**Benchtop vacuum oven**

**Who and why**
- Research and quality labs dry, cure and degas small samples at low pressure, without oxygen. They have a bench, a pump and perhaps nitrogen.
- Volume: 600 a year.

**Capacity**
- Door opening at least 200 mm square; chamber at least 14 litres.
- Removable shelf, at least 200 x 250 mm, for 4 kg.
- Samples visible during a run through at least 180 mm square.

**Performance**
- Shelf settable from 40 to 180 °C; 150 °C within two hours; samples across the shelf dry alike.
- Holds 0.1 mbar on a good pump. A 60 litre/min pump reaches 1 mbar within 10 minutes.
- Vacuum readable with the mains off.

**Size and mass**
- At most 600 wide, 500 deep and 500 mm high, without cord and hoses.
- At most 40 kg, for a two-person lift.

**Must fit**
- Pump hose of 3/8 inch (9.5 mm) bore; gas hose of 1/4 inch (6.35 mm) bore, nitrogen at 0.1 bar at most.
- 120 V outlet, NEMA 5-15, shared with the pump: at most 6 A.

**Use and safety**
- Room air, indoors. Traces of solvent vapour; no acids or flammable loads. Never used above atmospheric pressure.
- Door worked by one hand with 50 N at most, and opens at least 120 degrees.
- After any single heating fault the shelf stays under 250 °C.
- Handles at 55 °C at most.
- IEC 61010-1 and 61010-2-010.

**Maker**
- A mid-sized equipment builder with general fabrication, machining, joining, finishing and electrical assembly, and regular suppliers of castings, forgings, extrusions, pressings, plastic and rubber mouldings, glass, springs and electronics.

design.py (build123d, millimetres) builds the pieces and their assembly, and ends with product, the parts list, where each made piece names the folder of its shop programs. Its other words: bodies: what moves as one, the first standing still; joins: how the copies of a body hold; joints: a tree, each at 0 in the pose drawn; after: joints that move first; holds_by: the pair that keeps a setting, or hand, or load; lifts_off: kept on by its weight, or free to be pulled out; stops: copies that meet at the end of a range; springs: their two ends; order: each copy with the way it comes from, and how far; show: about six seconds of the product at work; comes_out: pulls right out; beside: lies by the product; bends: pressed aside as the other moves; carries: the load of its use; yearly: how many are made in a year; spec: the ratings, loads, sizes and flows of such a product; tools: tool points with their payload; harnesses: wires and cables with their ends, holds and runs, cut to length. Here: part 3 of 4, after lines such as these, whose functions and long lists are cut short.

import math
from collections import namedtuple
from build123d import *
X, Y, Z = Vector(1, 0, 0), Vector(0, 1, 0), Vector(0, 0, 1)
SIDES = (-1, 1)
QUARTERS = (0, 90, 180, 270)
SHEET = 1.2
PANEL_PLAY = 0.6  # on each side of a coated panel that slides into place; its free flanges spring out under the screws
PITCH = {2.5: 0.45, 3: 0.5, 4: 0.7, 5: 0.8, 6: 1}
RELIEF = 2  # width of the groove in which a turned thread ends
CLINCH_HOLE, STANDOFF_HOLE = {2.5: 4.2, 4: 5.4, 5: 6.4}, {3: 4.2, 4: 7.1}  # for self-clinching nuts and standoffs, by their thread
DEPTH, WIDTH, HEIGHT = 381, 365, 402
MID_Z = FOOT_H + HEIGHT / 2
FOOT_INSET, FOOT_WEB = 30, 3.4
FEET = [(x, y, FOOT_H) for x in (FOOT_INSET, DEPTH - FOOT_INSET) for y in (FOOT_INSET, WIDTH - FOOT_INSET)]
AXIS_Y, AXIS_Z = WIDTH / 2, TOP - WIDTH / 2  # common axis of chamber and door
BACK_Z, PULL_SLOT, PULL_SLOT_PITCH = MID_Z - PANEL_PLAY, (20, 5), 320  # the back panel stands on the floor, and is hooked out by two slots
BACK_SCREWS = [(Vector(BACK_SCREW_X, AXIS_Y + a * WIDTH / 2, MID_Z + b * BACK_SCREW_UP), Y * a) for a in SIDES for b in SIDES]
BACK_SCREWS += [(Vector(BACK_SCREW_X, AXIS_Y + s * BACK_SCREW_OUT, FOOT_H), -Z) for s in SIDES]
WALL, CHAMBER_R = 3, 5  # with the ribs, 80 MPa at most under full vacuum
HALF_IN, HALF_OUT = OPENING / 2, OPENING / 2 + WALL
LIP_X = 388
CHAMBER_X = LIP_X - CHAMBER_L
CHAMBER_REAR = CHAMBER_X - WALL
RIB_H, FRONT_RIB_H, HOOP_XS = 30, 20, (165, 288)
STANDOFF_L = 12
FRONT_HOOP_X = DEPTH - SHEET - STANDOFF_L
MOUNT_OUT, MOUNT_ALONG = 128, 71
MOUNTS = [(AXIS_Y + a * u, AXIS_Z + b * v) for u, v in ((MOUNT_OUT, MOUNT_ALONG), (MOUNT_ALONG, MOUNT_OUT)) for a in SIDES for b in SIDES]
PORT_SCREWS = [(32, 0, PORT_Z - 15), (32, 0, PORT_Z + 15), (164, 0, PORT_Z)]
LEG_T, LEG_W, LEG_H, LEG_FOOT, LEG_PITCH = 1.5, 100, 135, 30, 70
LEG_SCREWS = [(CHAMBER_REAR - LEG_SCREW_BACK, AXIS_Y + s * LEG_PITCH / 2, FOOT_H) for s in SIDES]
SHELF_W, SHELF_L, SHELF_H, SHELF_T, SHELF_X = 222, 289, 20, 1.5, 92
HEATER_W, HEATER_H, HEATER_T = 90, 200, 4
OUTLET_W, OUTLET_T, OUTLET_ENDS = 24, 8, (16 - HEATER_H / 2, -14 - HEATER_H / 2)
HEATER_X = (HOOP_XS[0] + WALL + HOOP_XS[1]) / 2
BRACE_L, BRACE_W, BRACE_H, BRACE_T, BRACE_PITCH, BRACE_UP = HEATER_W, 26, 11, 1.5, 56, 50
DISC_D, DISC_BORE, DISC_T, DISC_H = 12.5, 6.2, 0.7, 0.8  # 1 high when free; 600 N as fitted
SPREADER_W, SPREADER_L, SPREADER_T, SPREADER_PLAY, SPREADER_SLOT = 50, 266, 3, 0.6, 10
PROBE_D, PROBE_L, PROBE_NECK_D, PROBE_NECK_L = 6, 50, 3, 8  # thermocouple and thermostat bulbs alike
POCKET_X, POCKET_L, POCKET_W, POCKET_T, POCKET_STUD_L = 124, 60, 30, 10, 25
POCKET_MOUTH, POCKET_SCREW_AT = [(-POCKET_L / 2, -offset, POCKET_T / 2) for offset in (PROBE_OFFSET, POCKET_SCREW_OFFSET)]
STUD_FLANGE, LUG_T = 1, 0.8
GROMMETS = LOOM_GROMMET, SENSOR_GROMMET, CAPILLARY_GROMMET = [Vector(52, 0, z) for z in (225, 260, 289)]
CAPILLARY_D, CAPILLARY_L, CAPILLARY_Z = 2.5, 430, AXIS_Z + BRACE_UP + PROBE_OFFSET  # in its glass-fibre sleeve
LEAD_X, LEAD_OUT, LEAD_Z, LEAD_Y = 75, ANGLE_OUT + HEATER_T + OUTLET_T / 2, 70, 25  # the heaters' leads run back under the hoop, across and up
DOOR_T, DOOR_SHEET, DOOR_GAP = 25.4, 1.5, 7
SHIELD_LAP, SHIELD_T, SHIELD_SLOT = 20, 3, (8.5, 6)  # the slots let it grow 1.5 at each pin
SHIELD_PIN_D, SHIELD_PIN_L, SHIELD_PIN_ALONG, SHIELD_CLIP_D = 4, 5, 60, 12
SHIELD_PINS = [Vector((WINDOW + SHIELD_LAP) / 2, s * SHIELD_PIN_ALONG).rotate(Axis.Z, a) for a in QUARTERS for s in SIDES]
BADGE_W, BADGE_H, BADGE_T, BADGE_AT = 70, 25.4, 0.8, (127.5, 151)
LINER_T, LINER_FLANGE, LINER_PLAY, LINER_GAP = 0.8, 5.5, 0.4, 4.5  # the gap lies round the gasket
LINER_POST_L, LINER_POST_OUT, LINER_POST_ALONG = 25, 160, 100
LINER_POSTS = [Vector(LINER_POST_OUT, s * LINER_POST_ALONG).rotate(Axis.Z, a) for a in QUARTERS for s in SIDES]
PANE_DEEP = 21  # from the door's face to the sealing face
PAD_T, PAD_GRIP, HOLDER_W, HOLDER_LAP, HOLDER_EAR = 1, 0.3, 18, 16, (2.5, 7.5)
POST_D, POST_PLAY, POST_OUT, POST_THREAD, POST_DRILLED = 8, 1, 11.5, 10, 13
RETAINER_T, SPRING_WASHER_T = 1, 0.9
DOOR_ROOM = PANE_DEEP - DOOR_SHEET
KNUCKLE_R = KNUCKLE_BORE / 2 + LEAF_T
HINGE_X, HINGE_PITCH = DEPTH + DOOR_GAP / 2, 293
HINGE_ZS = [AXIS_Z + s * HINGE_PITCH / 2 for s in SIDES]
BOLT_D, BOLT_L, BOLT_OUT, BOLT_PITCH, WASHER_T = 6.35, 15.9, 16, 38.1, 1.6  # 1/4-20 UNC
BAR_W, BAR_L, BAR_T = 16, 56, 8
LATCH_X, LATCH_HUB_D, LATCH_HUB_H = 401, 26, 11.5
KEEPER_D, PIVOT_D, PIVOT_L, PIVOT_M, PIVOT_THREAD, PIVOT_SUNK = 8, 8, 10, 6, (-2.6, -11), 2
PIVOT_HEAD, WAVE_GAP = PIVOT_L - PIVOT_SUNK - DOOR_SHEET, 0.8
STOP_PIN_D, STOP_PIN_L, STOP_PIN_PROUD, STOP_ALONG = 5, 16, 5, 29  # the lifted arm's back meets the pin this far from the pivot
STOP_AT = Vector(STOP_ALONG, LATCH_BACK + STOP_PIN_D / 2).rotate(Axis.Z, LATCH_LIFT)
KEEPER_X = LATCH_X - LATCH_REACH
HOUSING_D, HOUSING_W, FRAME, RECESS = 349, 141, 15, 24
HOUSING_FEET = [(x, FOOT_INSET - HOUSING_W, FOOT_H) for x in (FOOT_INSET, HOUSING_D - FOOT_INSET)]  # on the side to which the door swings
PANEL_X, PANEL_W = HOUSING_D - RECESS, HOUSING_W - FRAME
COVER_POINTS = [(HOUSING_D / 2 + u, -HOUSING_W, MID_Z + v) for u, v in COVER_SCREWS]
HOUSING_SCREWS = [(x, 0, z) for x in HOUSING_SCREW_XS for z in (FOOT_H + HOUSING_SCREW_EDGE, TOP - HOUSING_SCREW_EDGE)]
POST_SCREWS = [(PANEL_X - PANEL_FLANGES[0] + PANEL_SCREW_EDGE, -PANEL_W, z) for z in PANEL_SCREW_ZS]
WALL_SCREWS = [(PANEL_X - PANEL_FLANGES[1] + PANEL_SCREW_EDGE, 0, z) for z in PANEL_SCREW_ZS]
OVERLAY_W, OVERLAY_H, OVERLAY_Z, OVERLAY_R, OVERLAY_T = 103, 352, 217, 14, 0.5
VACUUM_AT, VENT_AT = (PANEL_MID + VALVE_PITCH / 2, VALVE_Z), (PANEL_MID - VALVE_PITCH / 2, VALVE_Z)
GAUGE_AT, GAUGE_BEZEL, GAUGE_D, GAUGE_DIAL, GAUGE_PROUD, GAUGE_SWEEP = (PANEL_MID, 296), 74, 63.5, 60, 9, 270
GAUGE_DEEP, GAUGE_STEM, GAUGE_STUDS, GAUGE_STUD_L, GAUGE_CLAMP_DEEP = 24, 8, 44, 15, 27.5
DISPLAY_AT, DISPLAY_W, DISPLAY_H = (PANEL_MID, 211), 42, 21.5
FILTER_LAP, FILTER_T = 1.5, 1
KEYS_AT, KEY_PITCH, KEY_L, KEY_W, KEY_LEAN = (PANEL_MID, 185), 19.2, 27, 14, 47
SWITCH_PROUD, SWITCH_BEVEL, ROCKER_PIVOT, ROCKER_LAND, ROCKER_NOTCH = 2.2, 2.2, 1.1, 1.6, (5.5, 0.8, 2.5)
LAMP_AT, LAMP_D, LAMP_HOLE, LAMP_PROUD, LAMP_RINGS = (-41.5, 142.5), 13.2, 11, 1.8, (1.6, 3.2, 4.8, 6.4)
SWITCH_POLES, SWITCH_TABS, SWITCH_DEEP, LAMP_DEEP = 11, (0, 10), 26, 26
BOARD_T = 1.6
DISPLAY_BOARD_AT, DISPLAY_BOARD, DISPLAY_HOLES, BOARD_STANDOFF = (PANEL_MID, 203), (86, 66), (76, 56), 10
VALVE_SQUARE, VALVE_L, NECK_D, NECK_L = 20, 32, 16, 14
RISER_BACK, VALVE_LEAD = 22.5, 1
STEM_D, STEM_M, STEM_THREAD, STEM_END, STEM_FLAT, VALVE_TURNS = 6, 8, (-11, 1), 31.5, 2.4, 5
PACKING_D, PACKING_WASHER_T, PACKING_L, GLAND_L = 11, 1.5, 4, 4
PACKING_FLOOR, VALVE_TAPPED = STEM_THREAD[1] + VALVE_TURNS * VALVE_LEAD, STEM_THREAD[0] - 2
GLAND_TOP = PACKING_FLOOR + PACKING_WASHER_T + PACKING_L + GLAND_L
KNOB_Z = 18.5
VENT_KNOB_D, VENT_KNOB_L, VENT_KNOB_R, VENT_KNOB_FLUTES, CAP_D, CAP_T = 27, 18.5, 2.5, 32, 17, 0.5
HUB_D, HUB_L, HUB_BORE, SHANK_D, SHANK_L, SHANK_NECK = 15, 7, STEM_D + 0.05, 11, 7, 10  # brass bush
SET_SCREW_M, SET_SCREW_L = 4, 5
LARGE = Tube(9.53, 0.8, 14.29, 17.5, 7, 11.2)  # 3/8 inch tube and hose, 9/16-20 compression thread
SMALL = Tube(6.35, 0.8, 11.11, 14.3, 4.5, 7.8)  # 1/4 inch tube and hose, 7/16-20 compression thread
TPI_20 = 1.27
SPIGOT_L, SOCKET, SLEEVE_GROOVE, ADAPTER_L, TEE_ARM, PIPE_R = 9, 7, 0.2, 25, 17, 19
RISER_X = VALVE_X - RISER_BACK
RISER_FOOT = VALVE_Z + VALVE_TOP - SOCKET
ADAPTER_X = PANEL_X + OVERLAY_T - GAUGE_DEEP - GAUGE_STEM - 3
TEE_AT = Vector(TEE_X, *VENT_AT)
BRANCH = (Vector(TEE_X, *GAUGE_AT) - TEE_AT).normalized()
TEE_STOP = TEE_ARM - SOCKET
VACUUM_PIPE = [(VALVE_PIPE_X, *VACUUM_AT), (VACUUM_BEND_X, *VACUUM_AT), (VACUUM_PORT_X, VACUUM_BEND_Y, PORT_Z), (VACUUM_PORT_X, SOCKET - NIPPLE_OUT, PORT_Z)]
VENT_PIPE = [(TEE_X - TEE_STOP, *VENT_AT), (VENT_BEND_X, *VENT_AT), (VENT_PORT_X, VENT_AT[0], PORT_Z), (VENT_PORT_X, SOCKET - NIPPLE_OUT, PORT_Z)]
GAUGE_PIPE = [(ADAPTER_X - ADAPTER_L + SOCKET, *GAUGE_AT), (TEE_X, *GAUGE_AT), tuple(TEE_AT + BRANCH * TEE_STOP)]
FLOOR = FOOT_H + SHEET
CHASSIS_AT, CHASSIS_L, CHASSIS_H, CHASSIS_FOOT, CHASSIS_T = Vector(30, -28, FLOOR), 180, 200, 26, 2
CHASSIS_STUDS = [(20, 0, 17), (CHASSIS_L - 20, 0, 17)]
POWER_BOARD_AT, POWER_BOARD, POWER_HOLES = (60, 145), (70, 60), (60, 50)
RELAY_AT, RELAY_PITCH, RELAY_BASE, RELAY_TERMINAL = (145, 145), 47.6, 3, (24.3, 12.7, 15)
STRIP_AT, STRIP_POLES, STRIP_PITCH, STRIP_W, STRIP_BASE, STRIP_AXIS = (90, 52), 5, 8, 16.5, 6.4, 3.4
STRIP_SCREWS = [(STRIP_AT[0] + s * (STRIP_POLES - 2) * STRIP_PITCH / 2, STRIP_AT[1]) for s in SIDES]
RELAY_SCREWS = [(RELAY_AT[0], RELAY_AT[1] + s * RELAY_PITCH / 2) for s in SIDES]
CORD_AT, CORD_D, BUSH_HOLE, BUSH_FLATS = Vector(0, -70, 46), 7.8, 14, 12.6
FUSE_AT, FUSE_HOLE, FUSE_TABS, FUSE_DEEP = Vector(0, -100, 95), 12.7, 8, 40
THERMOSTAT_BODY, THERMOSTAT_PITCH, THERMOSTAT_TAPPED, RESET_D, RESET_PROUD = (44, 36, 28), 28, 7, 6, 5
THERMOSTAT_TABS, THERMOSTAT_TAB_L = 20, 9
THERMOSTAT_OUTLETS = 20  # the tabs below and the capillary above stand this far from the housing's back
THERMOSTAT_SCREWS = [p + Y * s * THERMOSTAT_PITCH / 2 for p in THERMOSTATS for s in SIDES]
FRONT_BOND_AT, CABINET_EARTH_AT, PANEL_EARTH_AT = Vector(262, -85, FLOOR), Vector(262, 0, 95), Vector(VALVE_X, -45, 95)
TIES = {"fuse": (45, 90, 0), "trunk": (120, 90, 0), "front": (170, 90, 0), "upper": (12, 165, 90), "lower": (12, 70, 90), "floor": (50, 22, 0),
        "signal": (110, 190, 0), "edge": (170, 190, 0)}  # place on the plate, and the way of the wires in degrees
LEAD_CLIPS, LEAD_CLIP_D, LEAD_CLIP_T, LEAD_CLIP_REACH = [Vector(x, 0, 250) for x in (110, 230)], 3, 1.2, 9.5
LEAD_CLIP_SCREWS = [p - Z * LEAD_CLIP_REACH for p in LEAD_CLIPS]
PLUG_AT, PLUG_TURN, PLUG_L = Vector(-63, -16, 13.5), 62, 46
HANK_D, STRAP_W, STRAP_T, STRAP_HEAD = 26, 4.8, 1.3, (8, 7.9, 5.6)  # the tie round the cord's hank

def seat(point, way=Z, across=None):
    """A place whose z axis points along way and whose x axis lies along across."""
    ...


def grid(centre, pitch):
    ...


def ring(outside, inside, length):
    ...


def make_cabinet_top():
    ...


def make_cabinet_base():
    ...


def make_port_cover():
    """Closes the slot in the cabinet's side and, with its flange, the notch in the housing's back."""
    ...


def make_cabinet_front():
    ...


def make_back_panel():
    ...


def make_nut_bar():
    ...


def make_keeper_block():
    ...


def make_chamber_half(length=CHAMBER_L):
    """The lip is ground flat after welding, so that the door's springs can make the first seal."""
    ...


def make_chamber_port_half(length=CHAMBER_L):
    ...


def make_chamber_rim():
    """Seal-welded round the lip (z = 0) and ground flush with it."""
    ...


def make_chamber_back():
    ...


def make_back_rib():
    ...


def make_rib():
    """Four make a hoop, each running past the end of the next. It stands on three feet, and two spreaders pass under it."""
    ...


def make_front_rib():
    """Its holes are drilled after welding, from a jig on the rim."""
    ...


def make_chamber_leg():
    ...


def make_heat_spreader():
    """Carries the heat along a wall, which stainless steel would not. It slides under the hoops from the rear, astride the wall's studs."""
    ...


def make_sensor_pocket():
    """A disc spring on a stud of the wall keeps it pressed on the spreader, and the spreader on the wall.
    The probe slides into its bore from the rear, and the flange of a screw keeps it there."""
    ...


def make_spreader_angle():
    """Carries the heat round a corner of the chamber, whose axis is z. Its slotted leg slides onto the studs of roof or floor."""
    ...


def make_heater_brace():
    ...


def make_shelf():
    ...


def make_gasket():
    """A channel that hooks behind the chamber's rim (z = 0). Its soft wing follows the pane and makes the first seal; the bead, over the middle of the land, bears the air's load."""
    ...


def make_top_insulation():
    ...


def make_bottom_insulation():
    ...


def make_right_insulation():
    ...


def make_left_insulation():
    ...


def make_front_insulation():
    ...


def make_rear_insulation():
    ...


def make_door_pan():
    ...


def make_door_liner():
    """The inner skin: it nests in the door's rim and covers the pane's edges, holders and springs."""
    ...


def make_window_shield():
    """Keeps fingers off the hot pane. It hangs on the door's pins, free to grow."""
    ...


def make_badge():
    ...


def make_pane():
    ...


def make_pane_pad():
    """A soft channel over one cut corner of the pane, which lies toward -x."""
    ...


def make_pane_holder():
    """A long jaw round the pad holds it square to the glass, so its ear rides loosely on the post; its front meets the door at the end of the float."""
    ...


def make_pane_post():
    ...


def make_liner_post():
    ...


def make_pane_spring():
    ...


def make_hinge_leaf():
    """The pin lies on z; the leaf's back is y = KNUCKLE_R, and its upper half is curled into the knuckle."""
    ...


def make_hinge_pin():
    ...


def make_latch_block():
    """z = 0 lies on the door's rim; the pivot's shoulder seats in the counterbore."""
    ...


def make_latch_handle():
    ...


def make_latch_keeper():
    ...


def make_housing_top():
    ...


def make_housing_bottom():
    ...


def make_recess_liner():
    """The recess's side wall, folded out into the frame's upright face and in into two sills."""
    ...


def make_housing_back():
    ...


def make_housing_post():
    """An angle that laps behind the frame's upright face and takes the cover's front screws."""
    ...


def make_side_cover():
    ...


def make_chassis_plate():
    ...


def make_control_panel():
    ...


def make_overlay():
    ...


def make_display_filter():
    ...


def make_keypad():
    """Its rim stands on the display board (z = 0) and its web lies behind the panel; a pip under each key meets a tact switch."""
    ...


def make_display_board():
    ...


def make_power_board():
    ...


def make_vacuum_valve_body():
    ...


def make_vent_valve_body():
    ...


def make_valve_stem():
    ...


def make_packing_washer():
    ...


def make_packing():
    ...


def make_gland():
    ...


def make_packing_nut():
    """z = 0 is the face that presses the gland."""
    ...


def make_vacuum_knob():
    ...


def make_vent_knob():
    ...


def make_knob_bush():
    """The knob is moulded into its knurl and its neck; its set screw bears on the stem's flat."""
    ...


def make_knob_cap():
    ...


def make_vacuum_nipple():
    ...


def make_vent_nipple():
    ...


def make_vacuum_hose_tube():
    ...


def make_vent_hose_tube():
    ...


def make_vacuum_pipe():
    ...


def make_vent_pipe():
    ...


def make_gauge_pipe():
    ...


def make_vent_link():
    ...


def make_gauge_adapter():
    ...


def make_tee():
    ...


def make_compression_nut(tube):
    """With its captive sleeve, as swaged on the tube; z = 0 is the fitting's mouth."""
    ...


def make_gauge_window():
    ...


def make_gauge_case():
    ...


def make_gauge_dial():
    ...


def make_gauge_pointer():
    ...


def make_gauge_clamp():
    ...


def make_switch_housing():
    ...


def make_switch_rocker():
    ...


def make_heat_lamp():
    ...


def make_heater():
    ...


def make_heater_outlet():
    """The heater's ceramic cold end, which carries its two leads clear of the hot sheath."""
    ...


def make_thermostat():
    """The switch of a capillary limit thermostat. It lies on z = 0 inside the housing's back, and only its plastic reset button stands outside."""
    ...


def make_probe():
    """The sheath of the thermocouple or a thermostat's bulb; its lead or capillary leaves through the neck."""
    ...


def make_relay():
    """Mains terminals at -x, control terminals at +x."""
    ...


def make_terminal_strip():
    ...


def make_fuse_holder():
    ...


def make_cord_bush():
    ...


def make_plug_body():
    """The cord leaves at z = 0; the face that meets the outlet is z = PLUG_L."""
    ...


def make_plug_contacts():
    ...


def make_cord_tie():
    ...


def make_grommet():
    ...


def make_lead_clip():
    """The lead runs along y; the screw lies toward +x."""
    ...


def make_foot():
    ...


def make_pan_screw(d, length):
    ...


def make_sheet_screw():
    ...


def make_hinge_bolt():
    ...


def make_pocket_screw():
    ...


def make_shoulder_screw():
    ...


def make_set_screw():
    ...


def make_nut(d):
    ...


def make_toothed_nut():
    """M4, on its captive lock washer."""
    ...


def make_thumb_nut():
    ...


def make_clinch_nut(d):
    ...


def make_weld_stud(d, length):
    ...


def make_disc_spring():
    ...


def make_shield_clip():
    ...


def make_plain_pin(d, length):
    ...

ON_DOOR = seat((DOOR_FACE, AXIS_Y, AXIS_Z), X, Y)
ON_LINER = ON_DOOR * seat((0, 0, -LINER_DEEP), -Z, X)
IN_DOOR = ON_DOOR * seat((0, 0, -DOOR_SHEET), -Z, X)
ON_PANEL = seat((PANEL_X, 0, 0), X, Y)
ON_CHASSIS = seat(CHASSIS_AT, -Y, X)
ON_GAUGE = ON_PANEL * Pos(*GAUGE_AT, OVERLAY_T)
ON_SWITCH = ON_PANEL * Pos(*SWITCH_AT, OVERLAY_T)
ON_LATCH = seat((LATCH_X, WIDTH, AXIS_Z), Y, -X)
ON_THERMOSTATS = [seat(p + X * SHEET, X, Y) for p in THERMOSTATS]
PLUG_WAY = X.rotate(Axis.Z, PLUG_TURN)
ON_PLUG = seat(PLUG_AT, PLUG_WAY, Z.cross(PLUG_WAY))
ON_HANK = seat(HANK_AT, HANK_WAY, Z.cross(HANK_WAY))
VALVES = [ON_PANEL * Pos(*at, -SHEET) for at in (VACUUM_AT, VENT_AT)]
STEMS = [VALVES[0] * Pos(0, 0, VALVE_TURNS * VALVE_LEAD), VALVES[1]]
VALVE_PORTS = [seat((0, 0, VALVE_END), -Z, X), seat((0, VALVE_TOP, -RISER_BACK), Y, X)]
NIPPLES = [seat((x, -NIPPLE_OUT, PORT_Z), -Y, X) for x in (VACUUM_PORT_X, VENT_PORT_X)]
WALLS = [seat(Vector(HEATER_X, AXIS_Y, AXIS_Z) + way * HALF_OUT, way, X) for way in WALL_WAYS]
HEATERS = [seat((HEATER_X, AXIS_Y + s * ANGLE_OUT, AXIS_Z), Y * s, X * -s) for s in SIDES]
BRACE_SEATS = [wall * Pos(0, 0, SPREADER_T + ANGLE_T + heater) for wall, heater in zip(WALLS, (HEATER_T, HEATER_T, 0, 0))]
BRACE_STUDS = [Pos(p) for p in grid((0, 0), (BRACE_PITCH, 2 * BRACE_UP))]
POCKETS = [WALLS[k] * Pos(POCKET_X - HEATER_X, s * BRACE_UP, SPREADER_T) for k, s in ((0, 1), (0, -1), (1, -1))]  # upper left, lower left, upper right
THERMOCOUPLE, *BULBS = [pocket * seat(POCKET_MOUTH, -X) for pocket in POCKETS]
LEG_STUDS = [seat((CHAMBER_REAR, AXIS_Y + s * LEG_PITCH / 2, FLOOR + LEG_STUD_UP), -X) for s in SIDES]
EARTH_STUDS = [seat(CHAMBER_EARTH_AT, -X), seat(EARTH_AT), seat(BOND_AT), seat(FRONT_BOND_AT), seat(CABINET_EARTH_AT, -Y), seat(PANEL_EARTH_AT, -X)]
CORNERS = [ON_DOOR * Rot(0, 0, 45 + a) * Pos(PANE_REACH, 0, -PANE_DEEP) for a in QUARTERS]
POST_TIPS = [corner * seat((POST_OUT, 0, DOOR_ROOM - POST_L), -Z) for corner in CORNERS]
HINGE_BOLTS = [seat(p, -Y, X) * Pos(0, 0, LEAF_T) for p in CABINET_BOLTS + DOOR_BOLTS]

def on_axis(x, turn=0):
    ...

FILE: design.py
def up(z):
    return Pos(0, 0, z)


if __name__ == "__main__":
    rib, front_rib, nut_bar, leaf, brace = make_rib(), make_front_rib(), make_nut_bar(), make_hinge_leaf(), make_heater_brace()
    sheet_screw, m3_screw, m4_screw, hinge_bolt = make_sheet_screw(), make_pan_screw(3, 6), make_pan_screw(4, 8), make_hinge_bolt()
    m4_nut, m6_nut, m6_stud, board_standoff = make_nut(4), make_nut(6), make_weld_stud(6, 16), ring(STANDOFF_HOLE[3], 3, BOARD_STANDOFF)
    large_nut, small_nut = make_compression_nut(LARGE), make_compression_nut(SMALL)
    assembly = Compound(children=[
        Location() * make_cabinet_base(),  # Cabinet base-1
        Location() * make_cabinet_top(),  # Cabinet top-1
        seat((DEPTH, AXIS_Y, MID_Z), X, Y) * make_cabinet_front(),  # Cabinet front-1
        seat((0, AXIS_Y, BACK_Z), -X, -Y) * make_back_panel(),  # Back panel-1
        *[seat(p, way) * sheet_screw for p, way in BACK_SCREWS],  # Back screw
        *[seat((HINGE_X - BOLT_OUT, 2 * SHEET, z), Y, X) * nut_bar for z in HINGE_ZS],  # Nut bar
        *[seat((HINGE_X + BOLT_OUT, DOOR_SHEET, z), Y, X) * nut_bar for z in HINGE_ZS],  # Nut bar
        seat((KEEPER_X, WIDTH - 2 * SHEET, AXIS_Z), -Y, X) * make_keeper_block(),  # Keeper block-1
        *[Pos(p) * make_foot() for p in FEET + HOUSING_FEET],  # Foot
        *[Pos(p) * up(SHEET) * make_clinch_nut(5) for p in FEET + HOUSING_FEET],  # Foot nut
        *[seat(p, -Z) * up(FOOT_WEB) * make_pan_screw(5, 8) for p in FEET + HOUSING_FEET],  # Foot screw
        *[seat(p, -Y) * make_grommet() for p in GROMMETS],  # Grommet
        Location() * make_port_cover(),  # Port cover-1
        *[seat(p, -Y) * up(SHEET) * sheet_screw for p in PORT_SCREWS],  # Port screw
        *[seat(p, -Y, -Z) * make_lead_clip() for p in LEAD_CLIPS],  # Lead clip
        *[seat(p, -Y) * up(2 * LEAD_CLIP_T) * sheet_screw for p in LEAD_CLIP_SCREWS],  # Clip screw

        on_axis(CHAMBER_X) * make_chamber_port_half(),  # Chamber port half-1
        on_axis(CHAMBER_X, 180) * make_chamber_half(),  # Chamber half-1
        on_axis(LIP_X) * make_chamber_rim(),  # Chamber rim-1
        on_axis(CHAMBER_REAR) * make_chamber_back(),  # Chamber back-1
        seat((CHAMBER_REAR, AXIS_Y, AXIS_Z - WALL / 2), Z, Y) * make_back_rib(),  # Back rib-1
        *[on_axis(x, a) * Pos(0, HALF_OUT) * rib for x in HOOP_XS for a in QUARTERS],  # Rib
        *[on_axis(FRONT_HOOP_X, a) * Pos(0, HALF_OUT) * front_rib for a in QUARTERS],  # Front rib
        *[on_axis(FRONT_HOOP_X, a) * Pos(s * MOUNT_ALONG, MOUNT_OUT) * ring(STANDOFF_HOLE[4], 4, STANDOFF_L) for a in QUARTERS for s in SIDES],  # Chamber standoff
        *[seat((DEPTH, y, z), X) * m4_screw for y, z in MOUNTS],  # Chamber screw
        NIPPLES[0] * make_vacuum_nipple(),  # Vacuum nipple-1
        NIPPLES[1] * make_vent_nipple(),  # Vent nipple-1
        Pos(CHAMBER_REAR, AXIS_Y, FLOOR) * make_chamber_leg(),  # Chamber leg-1
        *[place * m6_stud for place in LEG_STUDS],  # Leg stud
        *[place * up(LEG_T) * m6_nut for place in LEG_STUDS],  # Leg nut
        *[seat(p, -Z) * sheet_screw for p in LEG_SCREWS],  # Leg screw
        on_axis(LIP_X) * make_gasket(),  # Gasket-1
        Pos(SHELF_X, AXIS_Y, AXIS_Z - HALF_IN) * make_shelf(),  # Shelf-1

        *[wall * Pos(0, s * BRACE_UP) * make_heat_spreader() for wall in WALLS for s in SIDES],  # Heat spreader
        *[seat((HEATER_X, AXIS_Y, AXIS_Z), X * a * b, Y * a) * make_spreader_angle() for a in SIDES for b in SIDES],  # Spreader angle
        *[place * make_heater() for place in HEATERS],  # Heater
        *[place * make_heater_outlet() for place in HEATERS],  # Heater outlet
        *[place * Pos(0, s * BRACE_UP) * brace for place in BRACE_SEATS for s in SIDES],  # Heater brace
        *[wall * stud * make_weld_stud(6, 20) for wall in WALLS[:2] for stud in BRACE_STUDS],  # Brace stud
        *[wall * stud * m6_stud for wall in WALLS[2:] for stud in BRACE_STUDS],  # Spreader stud
        *[place * stud * up(BRACE_T) * make_disc_spring() for place in BRACE_SEATS for stud in BRACE_STUDS],  # Disc spring
        *[place * stud * up(BRACE_T + DISC_H) * m6_nut for place in BRACE_SEATS for stud in BRACE_STUDS],  # Brace nut
        *[pocket * make_sensor_pocket() for pocket in POCKETS],  # Sensor pocket
        *[pocket * up(-SPREADER_T) * make_weld_stud(6, POCKET_STUD_L) for pocket in POCKETS],  # Sensor stud
        *[pocket * up(POCKET_T) * ring(18, 6.4, WASHER_T) for pocket in POCKETS],  # Sensor washer
        *[pocket * up(POCKET_T + WASHER_T) * make_disc_spring() for pocket in POCKETS],  # Disc spring
        *[pocket * up(POCKET_T + WASHER_T + DISC_H) * m6_nut for pocket in POCKETS],  # Sensor nut
        *[pocket * seat(POCKET_SCREW_AT, -X) * make_pocket_screw() for pocket in POCKETS],  # Pocket screw
        THERMOCOUPLE * make_probe(),  # Thermocouple-1
        *[place * make_probe() for place in BULBS],  # Thermostat bulb
        *[place * make_thermostat() for place in ON_THERMOSTATS],  # Limit thermostat
        *[seat(p, -X) * make_pan_screw(4, 6) for p in THERMOSTAT_SCREWS],  # Thermostat screw
        *[place * make_weld_stud(4, 10) for place in EARTH_STUDS],  # Earth stud
        *[place * up(STUD_FLANGE + LUG_T) * make_toothed_nut() for place in EARTH_STUDS],  # Earth nut
        Location() * make_top_insulation(),  # Top insulation-1
        Location() * make_bottom_insulation(),  # Bottom insulation-1
        Location() * make_left_insulation(),  # Left insulation-1
        Location() * make_right_insulation(),  # Right insulation-1
        Location() * make_front_insulation(),  # Front insulation-1
        Location() * make_rear_insulation(),  # Rear insulation-1

        ON_DOOR * make_door_pan(),  # Door pan-1
        ON_DOOR * Pos(BADGE_AT) * make_badge(),  # Badge-1
        IN_DOOR * make_window_shield(),  # Window shield-1
        *[IN_DOOR * Pos(p) * make_weld_stud(SHIELD_PIN_D, SHIELD_PIN_L) for p in SHIELD_PINS],  # Shield pin
        *[IN_DOOR * Pos(p) * up(SHIELD_T) * make_shield_clip() for p in SHIELD_PINS],  # Shield clip
        ON_LINER * make_door_liner(),  # Door liner-1
        *[ON_LINER * Pos(p) * up(-LINER_T - LINER_POST_L) * make_liner_post() for p in LINER_POSTS],  # Liner post
        *[ON_LINER * Pos(p) * m4_screw for p in LINER_POSTS],  # Liner screw
        ON_DOOR * up(-PANE_DEEP) * make_pane(),  # Pane-1
        *[place * make_pane_pad() for place in CORNERS],  # Pane pad
        *[place * make_pane_holder() for place in CORNERS],  # Pane holder
        *[place * seat((POST_OUT, 0, DOOR_ROOM), -Z) * make_pane_post() for place in CORNERS],  # Pane post
        *[place * Pos(POST_OUT, 0, HOLDER_EAR[1]) * make_pane_spring() for place in CORNERS],  # Pane spring
        *[place * ring(12, 4.3, RETAINER_T) for place in POST_TIPS],  # Retaining washer
        *[place * up(RETAINER_T) * ring(7.6, 4.1, SPRING_WASHER_T) for place in POST_TIPS],  # Post lock washer
        *[place * up(RETAINER_T + SPRING_WASHER_T) * m4_screw for place in POST_TIPS],  # Retaining screw
        *[seat((HINGE_X, -KNUCKLE_R, z), Z * s, X * s) * leaf for s in SIDES for z in HINGE_ZS],  # Hinge leaf
        *[Pos(HINGE_X, -KNUCKLE_R, z) * make_hinge_pin() for z in HINGE_ZS],  # Hinge pin
        *[place * ring(15.9, 7.1, WASHER_T) for place in HINGE_BOLTS],  # Hinge washer
        *[place * up(WASHER_T) * ring(12.4, 6.5, WASHER_T) for place in HINGE_BOLTS],  # Lock washer
        *[place * up(2 * WASHER_T) * hinge_bolt for place in HINGE_BOLTS],  # Hinge bolt
        ON_LATCH * up(-DOOR_SHEET) * make_latch_block(),  # Latch block-1
        ON_LATCH * Pos(STOP_AT) * up(STOP_PIN_PROUD - STOP_PIN_L) * make_plain_pin(STOP_PIN_D, STOP_PIN_L),  # Stop pin-1
        ON_LATCH * ring(16, 8.4, WASHER_T),  # Latch washer-1
        ON_LATCH * up(WASHER_T) * make_latch_handle(),  # Latch handle-1
        ON_LATCH * up(PIVOT_HEAD - (WAVE_GAP + 0.5) / 2) * ring(16, 8.4, 0.5),  # Wave washer-1
        ON_LATCH * up(PIVOT_HEAD - PIVOT_L) * make_shoulder_screw(),  # Latch pivot-1
        seat((KEEPER_X, WIDTH, AXIS_Z), Y) * make_latch_keeper(),  # Latch keeper-1

        Location() * make_housing_bottom(),  # Housing bottom-1
        Location() * make_housing_top(),  # Housing top-1
        Location() * make_housing_back(),  # Housing back-1
        Location() * make_housing_post(),  # Housing post-1
        Location() * make_recess_liner(),  # Recess liner-1
        *[seat(p, -Y) * up(SHEET) * sheet_screw for p in HOUSING_SCREWS],  # Housing screw
        seat((HOUSING_D / 2, -HOUSING_W, MID_Z), -Y, X) * make_side_cover(),  # Side cover-1
        *[seat(p, -Y) * up(SHEET) * sheet_screw for p in COVER_POINTS],  # Cover screw

        ON_PANEL * make_control_panel(),  # Control panel-1
        *[seat(p, -Y) * up(SHEET) * sheet_screw for p in POST_SCREWS],  # Panel screw
        *[seat(p, -Y) * up(PANEL_PLAY + SHEET) * sheet_screw for p in WALL_SCREWS],  # Panel screw
        ON_PANEL * make_overlay(),  # Overlay-1
        ON_PANEL * Pos(*DISPLAY_AT, -FILTER_T) * make_display_filter(),  # Display filter-1
        ON_PANEL * Pos(*KEYS_AT, -BOARD_STANDOFF) * make_keypad(),  # Keypad-1
        ON_PANEL * Pos(*DISPLAY_BOARD_AT, -BOARD_STANDOFF - BOARD_T) * make_display_board(),  # Display board-1
        *[ON_PANEL * seat(p, -Z) * board_standoff for p in grid(DISPLAY_BOARD_AT, DISPLAY_HOLES)],  # Board standoff
        *[ON_PANEL * seat(p, -Z) * up(BOARD_STANDOFF + BOARD_T) * m3_screw for p in grid(DISPLAY_BOARD_AT, DISPLAY_HOLES)],  # Board screw
        ON_SWITCH * make_switch_housing(),  # Switch housing-1
        ON_SWITCH * up(ROCKER_PIVOT) * make_switch_rocker(),  # Switch rocker-1
        ON_PANEL * Pos(*LAMP_AT, OVERLAY_T) * make_heat_lamp(),  # Heat lamp-1
        ON_GAUGE * make_gauge_case(),  # Gauge case-1
        ON_GAUGE * make_gauge_dial(),  # Gauge dial-1
        ON_GAUGE * make_gauge_pointer(),  # Gauge pointer-1
        ON_GAUGE * make_gauge_window(),  # Gauge window-1
        ON_GAUGE * make_gauge_clamp(),  # Gauge clamp-1
        *[ON_GAUGE * seat((s * GAUGE_STUDS / 2, 0, -GAUGE_CLAMP_DEEP), -Z) * make_thumb_nut() for s in SIDES],  # Thumb nut

        VALVES[0] * make_vacuum_valve_body(),  # Vacuum valve body-1
        VALVES[1] * make_vent_valve_body(),  # Vent valve body-1
        *[stem * make_valve_stem() for stem in STEMS],  # Valve stem
        *[valve * up(PACKING_FLOOR) * make_packing_washer() for valve in VALVES],  # Packing washer
        *[valve * up(PACKING_FLOOR + PACKING_WASHER_T) * make_packing() for valve in VALVES],  # Packing
        *[valve * up(GLAND_TOP - GLAND_L) * make_gland() for valve in VALVES],  # Gland
        *[valve * up(GLAND_TOP) * make_packing_nut() for valve in VALVES],  # Packing nut
        *[valve * up(SHEET + OVERLAY_T) * make_nut(NECK_D) for valve in VALVES],  # Panel nut
        *[stem * up(KNOB_Z) * make_knob_bush() for stem in STEMS],  # Knob bush
        STEMS[0] * up(KNOB_Z) * make_vacuum_knob(),  # Vacuum knob-1
        STEMS[1] * up(KNOB_Z) * make_vent_knob(),  # Vent knob-1
        STEMS[1] * up(KNOB_Z + VENT_KNOB_L - CAP_T) * make_knob_cap(),  # Knob cap-1
        *[stem * seat((0, -STEM_FLAT - SET_SCREW_L, KNOB_Z + HUB_L / 2), -Y) * make_set_screw() for stem in STEMS],  # Knob screw
        *[VALVES[0] * port * large_nut for port in VALVE_PORTS],  # Large tube nut
        NIPPLES[0] * large_nut,  # Large tube nut-3
        *[VALVES[1] * port * small_nut for port in VALVE_PORTS],  # Small tube nut
        NIPPLES[1] * small_nut,  # Small tube nut-3
        seat((ADAPTER_X - ADAPTER_L, *GAUGE_AT), -X) * small_nut,  # Small tube nut-4
        *[seat(TEE_AT + way * TEE_ARM, way) * small_nut for way in (X, -X, BRANCH)],  # Small tube nut
        seat((ADAPTER_X, *GAUGE_AT), -X) * make_gauge_adapter(),  # Gauge adapter-1
        seat(TEE_AT, X, BRANCH) * make_tee(),  # Tee-1
        Pos(VACUUM_PIPE[0]) * make_vacuum_pipe(),  # Vacuum pipe-1
        Pos(VENT_PIPE[0]) * make_vent_pipe(),  # Vent pipe-1
        Pos(GAUGE_PIPE[0]) * make_gauge_pipe(),  # Gauge pipe-1
        seat(TEE_AT + X * TEE_STOP, X) * make_vent_link(),  # Vent link-1
        Pos(RISER_X, VACUUM_AT[0], RISER_FOOT) * make_vacuum_hose_tube(),  # Vacuum hose tube-1
        Pos(RISER_X, VENT_AT[0], RISER_FOOT) * make_vent_hose_tube(),  # Vent hose tube-1

        ON_CHASSIS * make_chassis_plate(),  # Chassis plate-1
        *[ON_CHASSIS * seat(p, Y) * up(-SHEET) * make_plain_pin(4, 10) for p in CHASSIS_STUDS],  # Chassis stud
        *[ON_CHASSIS * seat(p, Y) * up(CHASSIS_T) * m4_nut for p in CHASSIS_STUDS],  # Chassis nut
        ON_CHASSIS * Pos(*POWER_BOARD_AT, BOARD_STANDOFF) * make_power_board(),  # Power board-1
        *[ON_CHASSIS * Pos(p) * board_standoff for p in grid(POWER_BOARD_AT, POWER_HOLES)],  # Board standoff
        *[ON_CHASSIS * Pos(*p, BOARD_STANDOFF + BOARD_T) * m3_screw for p in grid(POWER_BOARD_AT, POWER_HOLES)],  # Board screw
        ON_CHASSIS * seat((*RELAY_AT, CHASSIS_T), Z, Y) * make_relay(),  # Relay-1
        *[ON_CHASSIS * seat(p, -Z) * make_clinch_nut(4) for p in RELAY_SCREWS],  # Relay nut
        *[ON_CHASSIS * Pos(*p, CHASSIS_T + RELAY_BASE) * m4_screw for p in RELAY_SCREWS],  # Relay screw
        ON_CHASSIS * Pos(*STRIP_AT, CHASSIS_T) * make_terminal_strip(),  # Terminal strip-1
        *[ON_CHASSIS * seat(p, -Z) * make_clinch_nut(2.5) for p in STRIP_SCREWS],  # Strip nut
        *[ON_CHASSIS * Pos(*p, CHASSIS_T + STRIP_BASE) * make_pan_screw(2.5, 12) for p in STRIP_SCREWS],  # Strip screw
        seat(FUSE_AT, -X, Y) * make_fuse_holder(),  # Fuse holder-1
        seat(FUSE_AT, X) * up(SHEET) * make_nut(12),  # Fuse nut-1
        seat(CORD_AT, -X, Y) * make_cord_bush(),  # Cord bush-1

        ON_PLUG * make_plug_body(),  # Plug body-1
        ON_PLUG * up(PLUG_L) * make_plug_contacts(),  # Plug contacts-1
        ON_HANK * make_cord_tie(),  # Cord tie-1
    ])


def copies(name, last, first=1):
    return [f"{name}-{k}" for k in range(first, last + 1)]


def thread(male, d, pitch, start, end):
    """start and end are points, or heights on the z axis."""
    start, end = [[0, 0, p] if isinstance(p, (int, float)) else list(p) for p in (start, end)]
    return {"male": male, "d": d, "pitch": pitch, "from": start, "to": end}


def spigot_thread(tube, mouth=Location()):
    return thread(True, tube.thread, TPI_20, mouth.position, (mouth * up(RELIEF - SPIGOT_L)).position)


def valve_threads(tube):
    return [thread(True, NECK_D, VALVE_LEAD, RELIEF, NECK_L), thread(False, STEM_M, VALVE_LEAD, PACKING_FLOOR, VALVE_TAPPED), *(spigot_thread(tube, port) for port in VALVE_PORTS)]


def made(material, finish, *names, **more):
    return {name: {"folder": name.lower().replace(" ", "_"), "material": material, "finish": finish, **more} for name in names}


def bought(name, material, finish, grams, *threads, **more):
    return {"bought": name, "material": material, "finish": finish, "grams": grams, **({"threads": list(threads)} if threads else {}), **more}


def weld_stud(d, length, grams):
    return bought(f"weld stud M{d} x {length}, ISO 13918 PT, A2", STAINLESS, "stainless steel", grams, thread(True, d, PITCH[d], STUD_FLANGE, length))


def put(names, way=None, travel=30, **more):
    return {"put": [names] if isinstance(names, str) else names, **({"from": list(way), "travel": travel} if way is not None else {}), **more}


STEEL, STAINLESS, BRASS, ALUMINIUM = "steel DC01", "stainless steel 304", "brass C360", "aluminium 5052-H32"
GREY, IVORY = "#b4b0ab paint", "#dedbd5 paint"
GAUGE = "vacuum gauge 2.5 inch, 0 to -30 inHg, back entry 1/4 NPT, panel bezel"
SWITCH = "lit rocker switch 33 x 29.5, cut-out 28.5 x 22, 2-pole, 16 A, 125 V, green"
HEATER = "steel-sheathed mica plate heater 90 x 200, 120 V 300 W, with mica-glass leads"
THERMOSTAT = "capillary limit thermostat, 300 C, opens when hot, manual reset, fail-safe, 16 A, bulb 6 x 50"
PLUG = "NEMA mains plug 5-15P, moulded on cord SJT 18/3, 10 A"
SHEET_SCREW = bought("hexagon washer head tapping screw ST4.2 x 9.5, serrated under the head", "zinc steel", "zinc steel", 1.7, thread(True, 4.2, -1.4, 0, -9.5))
NIPPLE_NAMES = ["Vacuum nipple-1", "Vent nipple-1"]
RIB_WAYS = (Z, -Y, -Z, Y)
HALVES = ["Chamber port half-1", "Chamber half-1"]
RIB_WALLS = (HALVES, HALVES[:1], HALVES, HALVES[1:])
CORNER_WAYS = [Y.rotate(Axis.X, 45 + a) for a in QUARTERS]
OPEN_VALVE = 360 * VALVE_TURNS
VALVES_SHUT = {"vacuum valve": -OPEN_VALVE, "vent valve": 0}
VALVE_RANGES = {joint: [shut, shut + OPEN_VALVE] for joint, shut in VALVES_SHUT.items()}
DOOR_AXIS = {"at": [HINGE_X, -KNUCKLE_R, AXIS_Z], "axis": [0, 0, -1]}
LATCH_AXIS = {"at": [LATCH_X, WIDTH + 5, AXIS_Z], "axis": [0, 1, 0]}


# Wiring but for the cord


def on_chassis(u, v, above):
    return (ON_CHASSIS * Pos(u, v, CHASSIS_T + above)).position


def tie(name, bundle_d, **more):
    u, v, turn = TIES[name]
    return {name + " tie": {"tie": "Chassis plate-1", "at": on_chassis(u, v, bundle_d / 2 + 0.2), "along": Z if turn else X, **more}}


def strip_end(first, last, side, **more):
    """Ferrules in the poles first to last, from above (side 1) or below."""
    u = STRIP_AT[0] + (first + last - STRIP_POLES - 1) / 2 * STRIP_PITCH
    return {"on": "Terminal strip-1", "by": "ferrule", "at": on_chassis(u, STRIP_AT[1] + side * STRIP_W / 2, STRIP_AXIS), "out": Z * side, "row": X, "pitch": STRIP_PITCH, **more}


def relay_end(terminal):
    """1 and 2 switch the mains; 3 is the control's plus and 4 its minus."""
    (along, across, floor), side, end = RELAY_TERMINAL, 1 if terminal in (2, 3) else -1, 1 if terminal > 2 else -1
    return {"on": "Relay-1", "by": "fork M3" if end > 0 else "fork M4", "at": on_chassis(RELAY_AT[0] + side * across, RELAY_AT[1] + end * along, floor), "out": Z * end, "row": -Y}


def switch_end(tabs):
    return {"on": "Switch housing-1", "by": "spade 6.3", "at": (ON_SWITCH * Pos(0, tabs, -SWITCH_DEEP)).position, "out": -X, "row": Y, "pitch": SWITCH_POLES}


def fuse_end(side):
    return {"on": "Fuse holder-1", "by": "spade 4.8", "at": FUSE_AT + (FUSE_DEEP, 0, side * FUSE_TABS / 2), "out": X}


def earth_end(k, out, **more):
    stud = EARTH_STUDS[k - 1]
    return {"on": f"Earth stud-{k}", "by": "ring M4", "at": (stud * up(STUD_FLANGE)).position, "out": out, "row": stud.z_axis.direction, **more}


def thermostat_end(k, side, proud, **more):
    """An end on top of a limit thermostat (side 1) or under it."""
    at = ON_THERMOSTATS[k - 1] * Pos(0, side * (THERMOSTAT_BODY[1] / 2 + proud), THERMOSTAT_OUTLETS)
    return {"on": f"Limit thermostat-{k}", "at": at.position, "out": Z * side, **more}


def probe_end(name, place):
    return {"on": name, "by": "lead", "at": (place * up(PROBE_NECK_L)).position, "out": -X}


def through(grommet):
    return [grommet + Y * 12, grommet - Y * 3]


def heater_slit(side):
    return [[x, AXIS_Y + side * LEAD_OUT, LEAD_Z] for x in (HEATER_X - 30, CHAMBER_REAR + 10)]


AMPS, HEATER_AMPS = 5.1, 5
HOT_WIRE = "AWG18 mica-glass"  # on nickel-clad copper, for 450 C
HOT_SLEEVE = "white sleeve"  # of glass fibre
ONCE_FITTED = {"after": "Chassis nut-1"}

# The cord, 2.85 m long, lies behind the housing in a hank of four turns. Each strand has its place round the tie, in degrees, and its way through it.
STRANDS = [(225, [-0.13, -1, 0]), (180, [-0.2, 1, 0.12]), (0, [0.6, -1, 0]), (270, [-0.3, 1, 0]), (315, [0.7, -1, 0]), (90, [-0.35, 1, 0.15]), (45, [0.55, -1, 0.15]), (135, [0, 1, 0])]
# From the plug to the bush, each bight has its length and the points that it is laid through.
BIGHTS = [
    (168, [-88, -70, 10]),
    (360, [-55, -275, 4], [-80, -330, 4], [-115, -275, 6]),
    (465, [-108, -60, 22], [-165, 5, 26], [-182, -75, 14]),
    (350, [-34, -262, 14], [-56, -320, 14], [-100, -276, 14]),
    (365, [-115, -80, 5], [-172, -38, 6], [-175, -105, 5]),
    (350, [-25, -260, 20], [-40, -315, 20], [-82, -278, 22]),
    (275, [-112, -105, 30], [-130, -65, 14], [-142, -110, 6]),
    (355, [-40, -260, 30], [-35, -305, 30], [-70, -325, 30], [-100, -290, 30]),
    (162, [-68, -92, 28]),
]
HANK_HOLDS = {f"strand {k}": {"by": "Cord tie-1", "at": (ON_HANK * Rot(0, 0, angle) * Pos((HANK_D - CORD_D) / 2, 0)).position, "along": way, "after": "Cord tie-1"}
              for k, (angle, way) in enumerate(STRANDS, 1)}
CORD_RUN = ["plug", *(stop for bight, hold in zip(BIGHTS, [*HANK_HOLDS, "bush"]) for stop in (*bight, hold)), 30, "jacket"]

MAINS_CORD = {
    "name": "Mains cord",
    "after": "Plug body-1",
    "ends": {
        "plug": {"on": "Plug body-1", "by": "mould", "at": PLUG_AT, "out": -PLUG_WAY},
        "jacket": {"by": "strip", "at": CORD_AT + X * 30, "along": X},
        "fuse": fuse_end(-1),
        "neutral": strip_end(1, 1, -1),
        "earth": earth_end(2, X),
    },
    "holds": {**HANK_HOLDS, "bush": {"by": "Cord bush-1", "at": CORD_AT, "along": X}},
    "runs": [CORD_RUN, {"via": ["jacket", 85, "fuse"], "cover": "sleeve"}, {"via": ["jacket", 95, "neutral"], "cover": "white sleeve"}, ["jacket", 105, "earth"]],
    "cables": [{"kind": "3x0.82 SJT cable", "d": CORD_D, "from": "plug", "to": "jacket",
                "cores": [["L", "1", "1", "black", AMPS], ["N", "2", "2", "white", AMPS], ["PE", "3", "3", "green", 0]]}],
    "wires": [["L", "jacket.1", "fuse.1", "AWG18 black", AMPS], ["N", "jacket.2", "neutral.1", "AWG18 white", AMPS], ["PE", "jacket.3", "earth.1", "AWG18 green"]],
}

MAINS_LOOM = {
    "name": "Mains loom",
    "after": "Fuse nut-1",
    "ends": {
        "fuse": fuse_end(1),
        "strip": strip_end(1, STRIP_POLES, 1),
        "board": {"board": "Power board-1", "ref": "J1"},
        "relay in": relay_end(1),
        "relay out": relay_end(2),
        "switch in": switch_end(SWITCH_TABS[0]),
        "switch out": switch_end(SWITCH_TABS[1]),
        "lamp": {"on": "Heat lamp-1", "by": "lead", "at": Vector(PANEL_X + OVERLAY_T - LAMP_DEEP, *LAMP_AT), "out": -X, "row": Y, "pitch": 3},
    },
    "holds": {**tie("fuse", 2.5), **tie("trunk", 7.5), **tie("front", 6.5), "over strip": {"at": on_chassis(STRIP_AT[0], TIES["trunk"][1], 5), "along": X},
              "under relay": {"at": on_chassis(RELAY_AT[0], TIES["trunk"][1], 5), "along": X}, "behind panel": {"at": [252, -72, 136], "along": [2, -1, 1]}},
    "runs": [["fuse", 85, "fuse tie", 46, "over strip", 31, "trunk tie", 26, "under relay", 26, "front tie"], {"via": ["front tie", 80, "behind panel"], "cover": "spiral"},
             ["over strip", 26, "strip"], ["over strip", 75, "board"], ["under relay", 30, "relay in"], ["under relay", 30, "relay out"],
             ["behind panel", 42, "switch in"], ["behind panel", 45, "switch out"], ["behind panel", 60, "lamp"]],
    "wires": [
        ["L_FUSE", "fuse.1", "switch in.1", "AWG18 black", AMPS],
        ["N", "strip.1", "switch in.2", "AWG18 white", AMPS],
        ["L_SW", "switch out.1", "strip.2", "AWG18 brown", AMPS],
        ["N_SW", "switch out.2", "strip.4", "AWG18 grey", AMPS],
        ["L_SW", "strip.2", "board.1", "AWG18 brown", 0.05],
        ["N_SW", "strip.4", "board.2", "AWG18 grey", 0.05],
        ["L_LIMIT", "strip.3", "relay in.1", "AWG18 orange", HEATER_AMPS],
        ["L_HEAT", "relay out.1", "strip.5", "AWG18 red", HEATER_AMPS],
        ["L_HEAT", "relay out.1", "lamp.1", "AWG18 red", 0.01],
        ["N_SW", "lamp.2", "switch out.2", "AWG18 grey", 0.01],
    ],
}

# All leads hang from the chamber's rear as it slides in, and are fed through their grommets from the open back.
CHAMBER_LOOM = {
    "name": "Chamber loom",
    "after": "Earth nut-1",
    "ends": {
        **{name: {"on": f"Heater outlet-{k + 1}", "by": "lead", "at": (HEATERS[k] * Pos(0, OUTLET_ENDS[1], HEATER_T + OUTLET_T / 2)).position, "out": -Z, "row": X, "pitch": 8}
           for k, name in enumerate(("left", "right"))},
        **{f"{side} limit": thermostat_end(k, -1, THERMOSTAT_TAB_L, by="spade 6.3", row=Y, pitch=THERMOSTAT_TABS, **ONCE_FITTED) for k, side in enumerate(("left", "right"), 1)},
        "chamber": earth_end(1, -Y),  # a ring of bare nickel-plated steel under a glass-fibre sleeve
        "strip": strip_end(2, STRIP_POLES, -1, **ONCE_FITTED),
        "housing": earth_end(3, -Y, **ONCE_FITTED),
    },
    "holds": {"low fork": {"at": [LEAD_X, LEAD_Y, LEAD_Z + 25], "along": Z}, "high fork": {"at": through(LOOM_GROMMET)[0], "along": Y},
              "limit fork": {"at": on_chassis(*TIES["upper"][:2], 5) + Z * 14, "along": Z}, "earth fork": {"at": on_chassis(*TIES["lower"][:2], 5) - Z * 20, "along": Z},
              **tie("upper", 7.7, **ONCE_FITTED), **tie("lower", 7.7, **ONCE_FITTED), **tie("floor", 7.1, **ONCE_FITTED)},
    "runs": [*({"via": via, "cover": HOT_SLEEVE} for via in (
        ["left", 235, *heater_slit(-1), "low fork"],
        ["right", 505, *heater_slit(1), [LEAD_X, 270, LEAD_Z], [LEAD_X, 45, LEAD_Z], "low fork"],
        ["low fork", 145, [LEAD_X, LEAD_Y, 185], "high fork"],
        ["high fork", 76, through(LOOM_GROMMET)[1], [43, -33, 215], "limit fork"])),
        ["limit fork", 14, "upper tie", 97, "lower tie", 20, "earth fork"], ["limit fork", 80, "left limit"], ["limit fork", 42, "right limit"],
        ["chamber", 90, "high fork"], ["earth fork", 56, "floor tie", 54, "strip"], ["earth fork", 75, [24, -46, 35], "housing"]],
    "wires": [["L_SW", "strip.1", "left limit.1", "AWG18 brown", HEATER_AMPS],
              ["L_BETWEEN", "left limit.2", "right limit.1", "AWG18 violet", HEATER_AMPS],
              ["L_LIMIT", "right limit.2", "strip.2", "AWG18 orange", HEATER_AMPS],
              *(["L_HEAT", "strip.4", f"{side}.2", f"{HOT_WIRE} red", HEATER_AMPS / 2] for side in ("left", "right")),
              *(["N_SW", f"{side}.1", "strip.3", f"{HOT_WIRE} grey", HEATER_AMPS / 2] for side in ("left", "right")),
              ["PE", "chamber.1", "housing.1", f"{HOT_WIRE} green-yellow"]],
}

BONDING_LEADS = {
    "name": "Bonding leads",
    **ONCE_FITTED,
    "ends": {"housing": earth_end(4, Y), "cabinet": earth_end(5, -Z), "panel": earth_end(6, -Z)},
    "holds": {"fork": {"at": FRONT_BOND_AT + (0, 42, 16), "along": [0, 1, 2]}},
    "runs": [["housing", 35, "fork"], ["fork", 75, "cabinet"], ["fork", 105, "panel"]],
    "wires": [["PE", "housing.1", f"{end}.1", "AWG18 green-yellow"] for end in ("cabinet", "panel")],
}

SENSOR_LEAD = {
    "name": "Thermocouple lead",
    "after": "Pocket screw-1",
    "ends": {"probe": probe_end("Thermocouple-1", THERMOCOUPLE),
             "board": {"board": "Display board-1", "ref": "J2", "by": "screw", "after": "Panel screw-1"}},
    "holds": {f"clip {k}": {"by": f"Lead clip-{k}", "at": p - Y * (LEAD_CLIP_D / 2 + LEAD_CLIP_T), "along": X, "after": f"Lead clip-{k}"} for k, p in enumerate(LEAD_CLIPS, 1)},
    "runs": [["probe", 155, [68, 48, 267], *through(SENSOR_GROMMET), [75, -18, 255], "clip 1", 122, "clip 2", 115, [290, -25, 262], "board"]],
    "cables": [{"kind": "2x0.22 glass-braid type K thermocouple cable", "d": LEAD_CLIP_D, "from": "probe", "to": "board",
                "cores": [["TC_MINUS", "1", "1", "red", 0], ["TC_PLUS", "2", "2", "yellow", 0]]}],
}

# Each capillary comes with its thermostat. The bulb is threaded from the housing through the grommet; the left one's spare length lies in a bow.
CAPILLARY_WAYS = [
    [[60, 56, 180], [46, 50, 205], [46, 46, 262], *through(CAPILLARY_GROMMET - Z * 3), [62, -35, 282], [95, -70, 290], [90, -110, 315], [40, -100, 320]],
    [[LEAD_X, 285, CAPILLARY_Z], [LEAD_X, 70, CAPILLARY_Z], *through(CAPILLARY_GROMMET + Z * 3), [50, -30, 302], [35, -44, 312]],
]
CAPILLARIES = [{
    "name": f"{side} capillary",
    "after": f"Thermostat bulb-{k}",
    "ends": {"bulb": probe_end(f"Thermostat bulb-{k}", bulb), "switch": thermostat_end(k, 1, 0, by="lead")},
    "runs": [["bulb", CAPILLARY_L, *way, "switch"]],
    "cables": [{"kind": "sleeved capillary tube", "d": CAPILLARY_D, "from": "bulb", "to": "switch"}],
} for k, side, bulb, way in zip((1, 2), ("Left", "Right"), BULBS, CAPILLARY_WAYS)]

DISPLAY_CABLE = {
    "name": "Display cable",
    **ONCE_FITTED,
    "ends": {"power": {"board": "Power board-1", "ref": "J2"}, "display": {"board": "Display board-1", "ref": "J1"}},
    "holds": {**tie("signal", 3.5), **tie("edge", 3.5)},
    "runs": [{"via": ["power", 60, "signal tie", 62, "edge tie", 140, "display"], "cover": "twisted"}],
    "wires": [["+5V", "power.1", "display.1", "AWG24 red", 0.1], ["GND", "power.2", "display.2", "AWG24 black", 0.1], ["HEAT", "display.3", "power.3", "AWG24 yellow", 0.002]],
}

RELAY_CABLE = {
    "name": "Relay cable",
    **ONCE_FITTED,
    "ends": {"power": {"board": "Power board-1", "ref": "J3"}, "plus": relay_end(3), "minus": relay_end(4)},
    "holds": {"fork": {"at": on_chassis(RELAY_AT[0] - 25, RELAY_AT[1] + 47, 20), "along": X}},
    "runs": [{"via": ["power", 55, "fork"], "cover": "twisted"}, ["fork", 20, "minus"], ["fork", 46, "plus"]],
    "wires": [["+5V", "power.2", "plus.1", "AWG24 red", 0.012], ["RELAY", "power.1", "minus.1", "AWG24 blue", 0.012]],
}

product = {
    "name": "Benchtop vacuum oven",
    "yearly": 600,
    "pieces": {
        **made(STEEL, GREY, "Cabinet base", "Cabinet top", "Cabinet front", "Back panel", "Housing bottom", "Housing top", "Housing back", "Housing post", "Recess liner", "Side cover",
               "Port cover"),
        **made(STEEL, IVORY, "Door pan", "Control panel"),
        **made("mild steel S235", GREY, "Nut bar"),
        **made("mild steel S235", GREY, "Keeper block", threads=[thread(False, 6, 1, 0, BAR_T)]),
        **made("mild steel S235", IVORY, "Latch block", "Liner post"),
        **made(STAINLESS, "stainless steel", "Chamber port half", "Chamber half", "Chamber rim", "Chamber back", "Back rib", "Rib", "Front rib", "Chamber leg", "Heater brace",
               "Door liner", "Pane post", "Pane spring"),
        **made(BRASS, "nickel", "Vacuum hose tube", "Vent hose tube"),
        **made(STAINLESS, "stainless steel", "Vacuum nipple", threads=[spigot_thread(LARGE)]),
        **made(STAINLESS, "stainless steel", "Vent nipple", threads=[spigot_thread(SMALL)]),
        **made("rubber FKM", "black rubber", "Gasket"),  # 70 Shore A
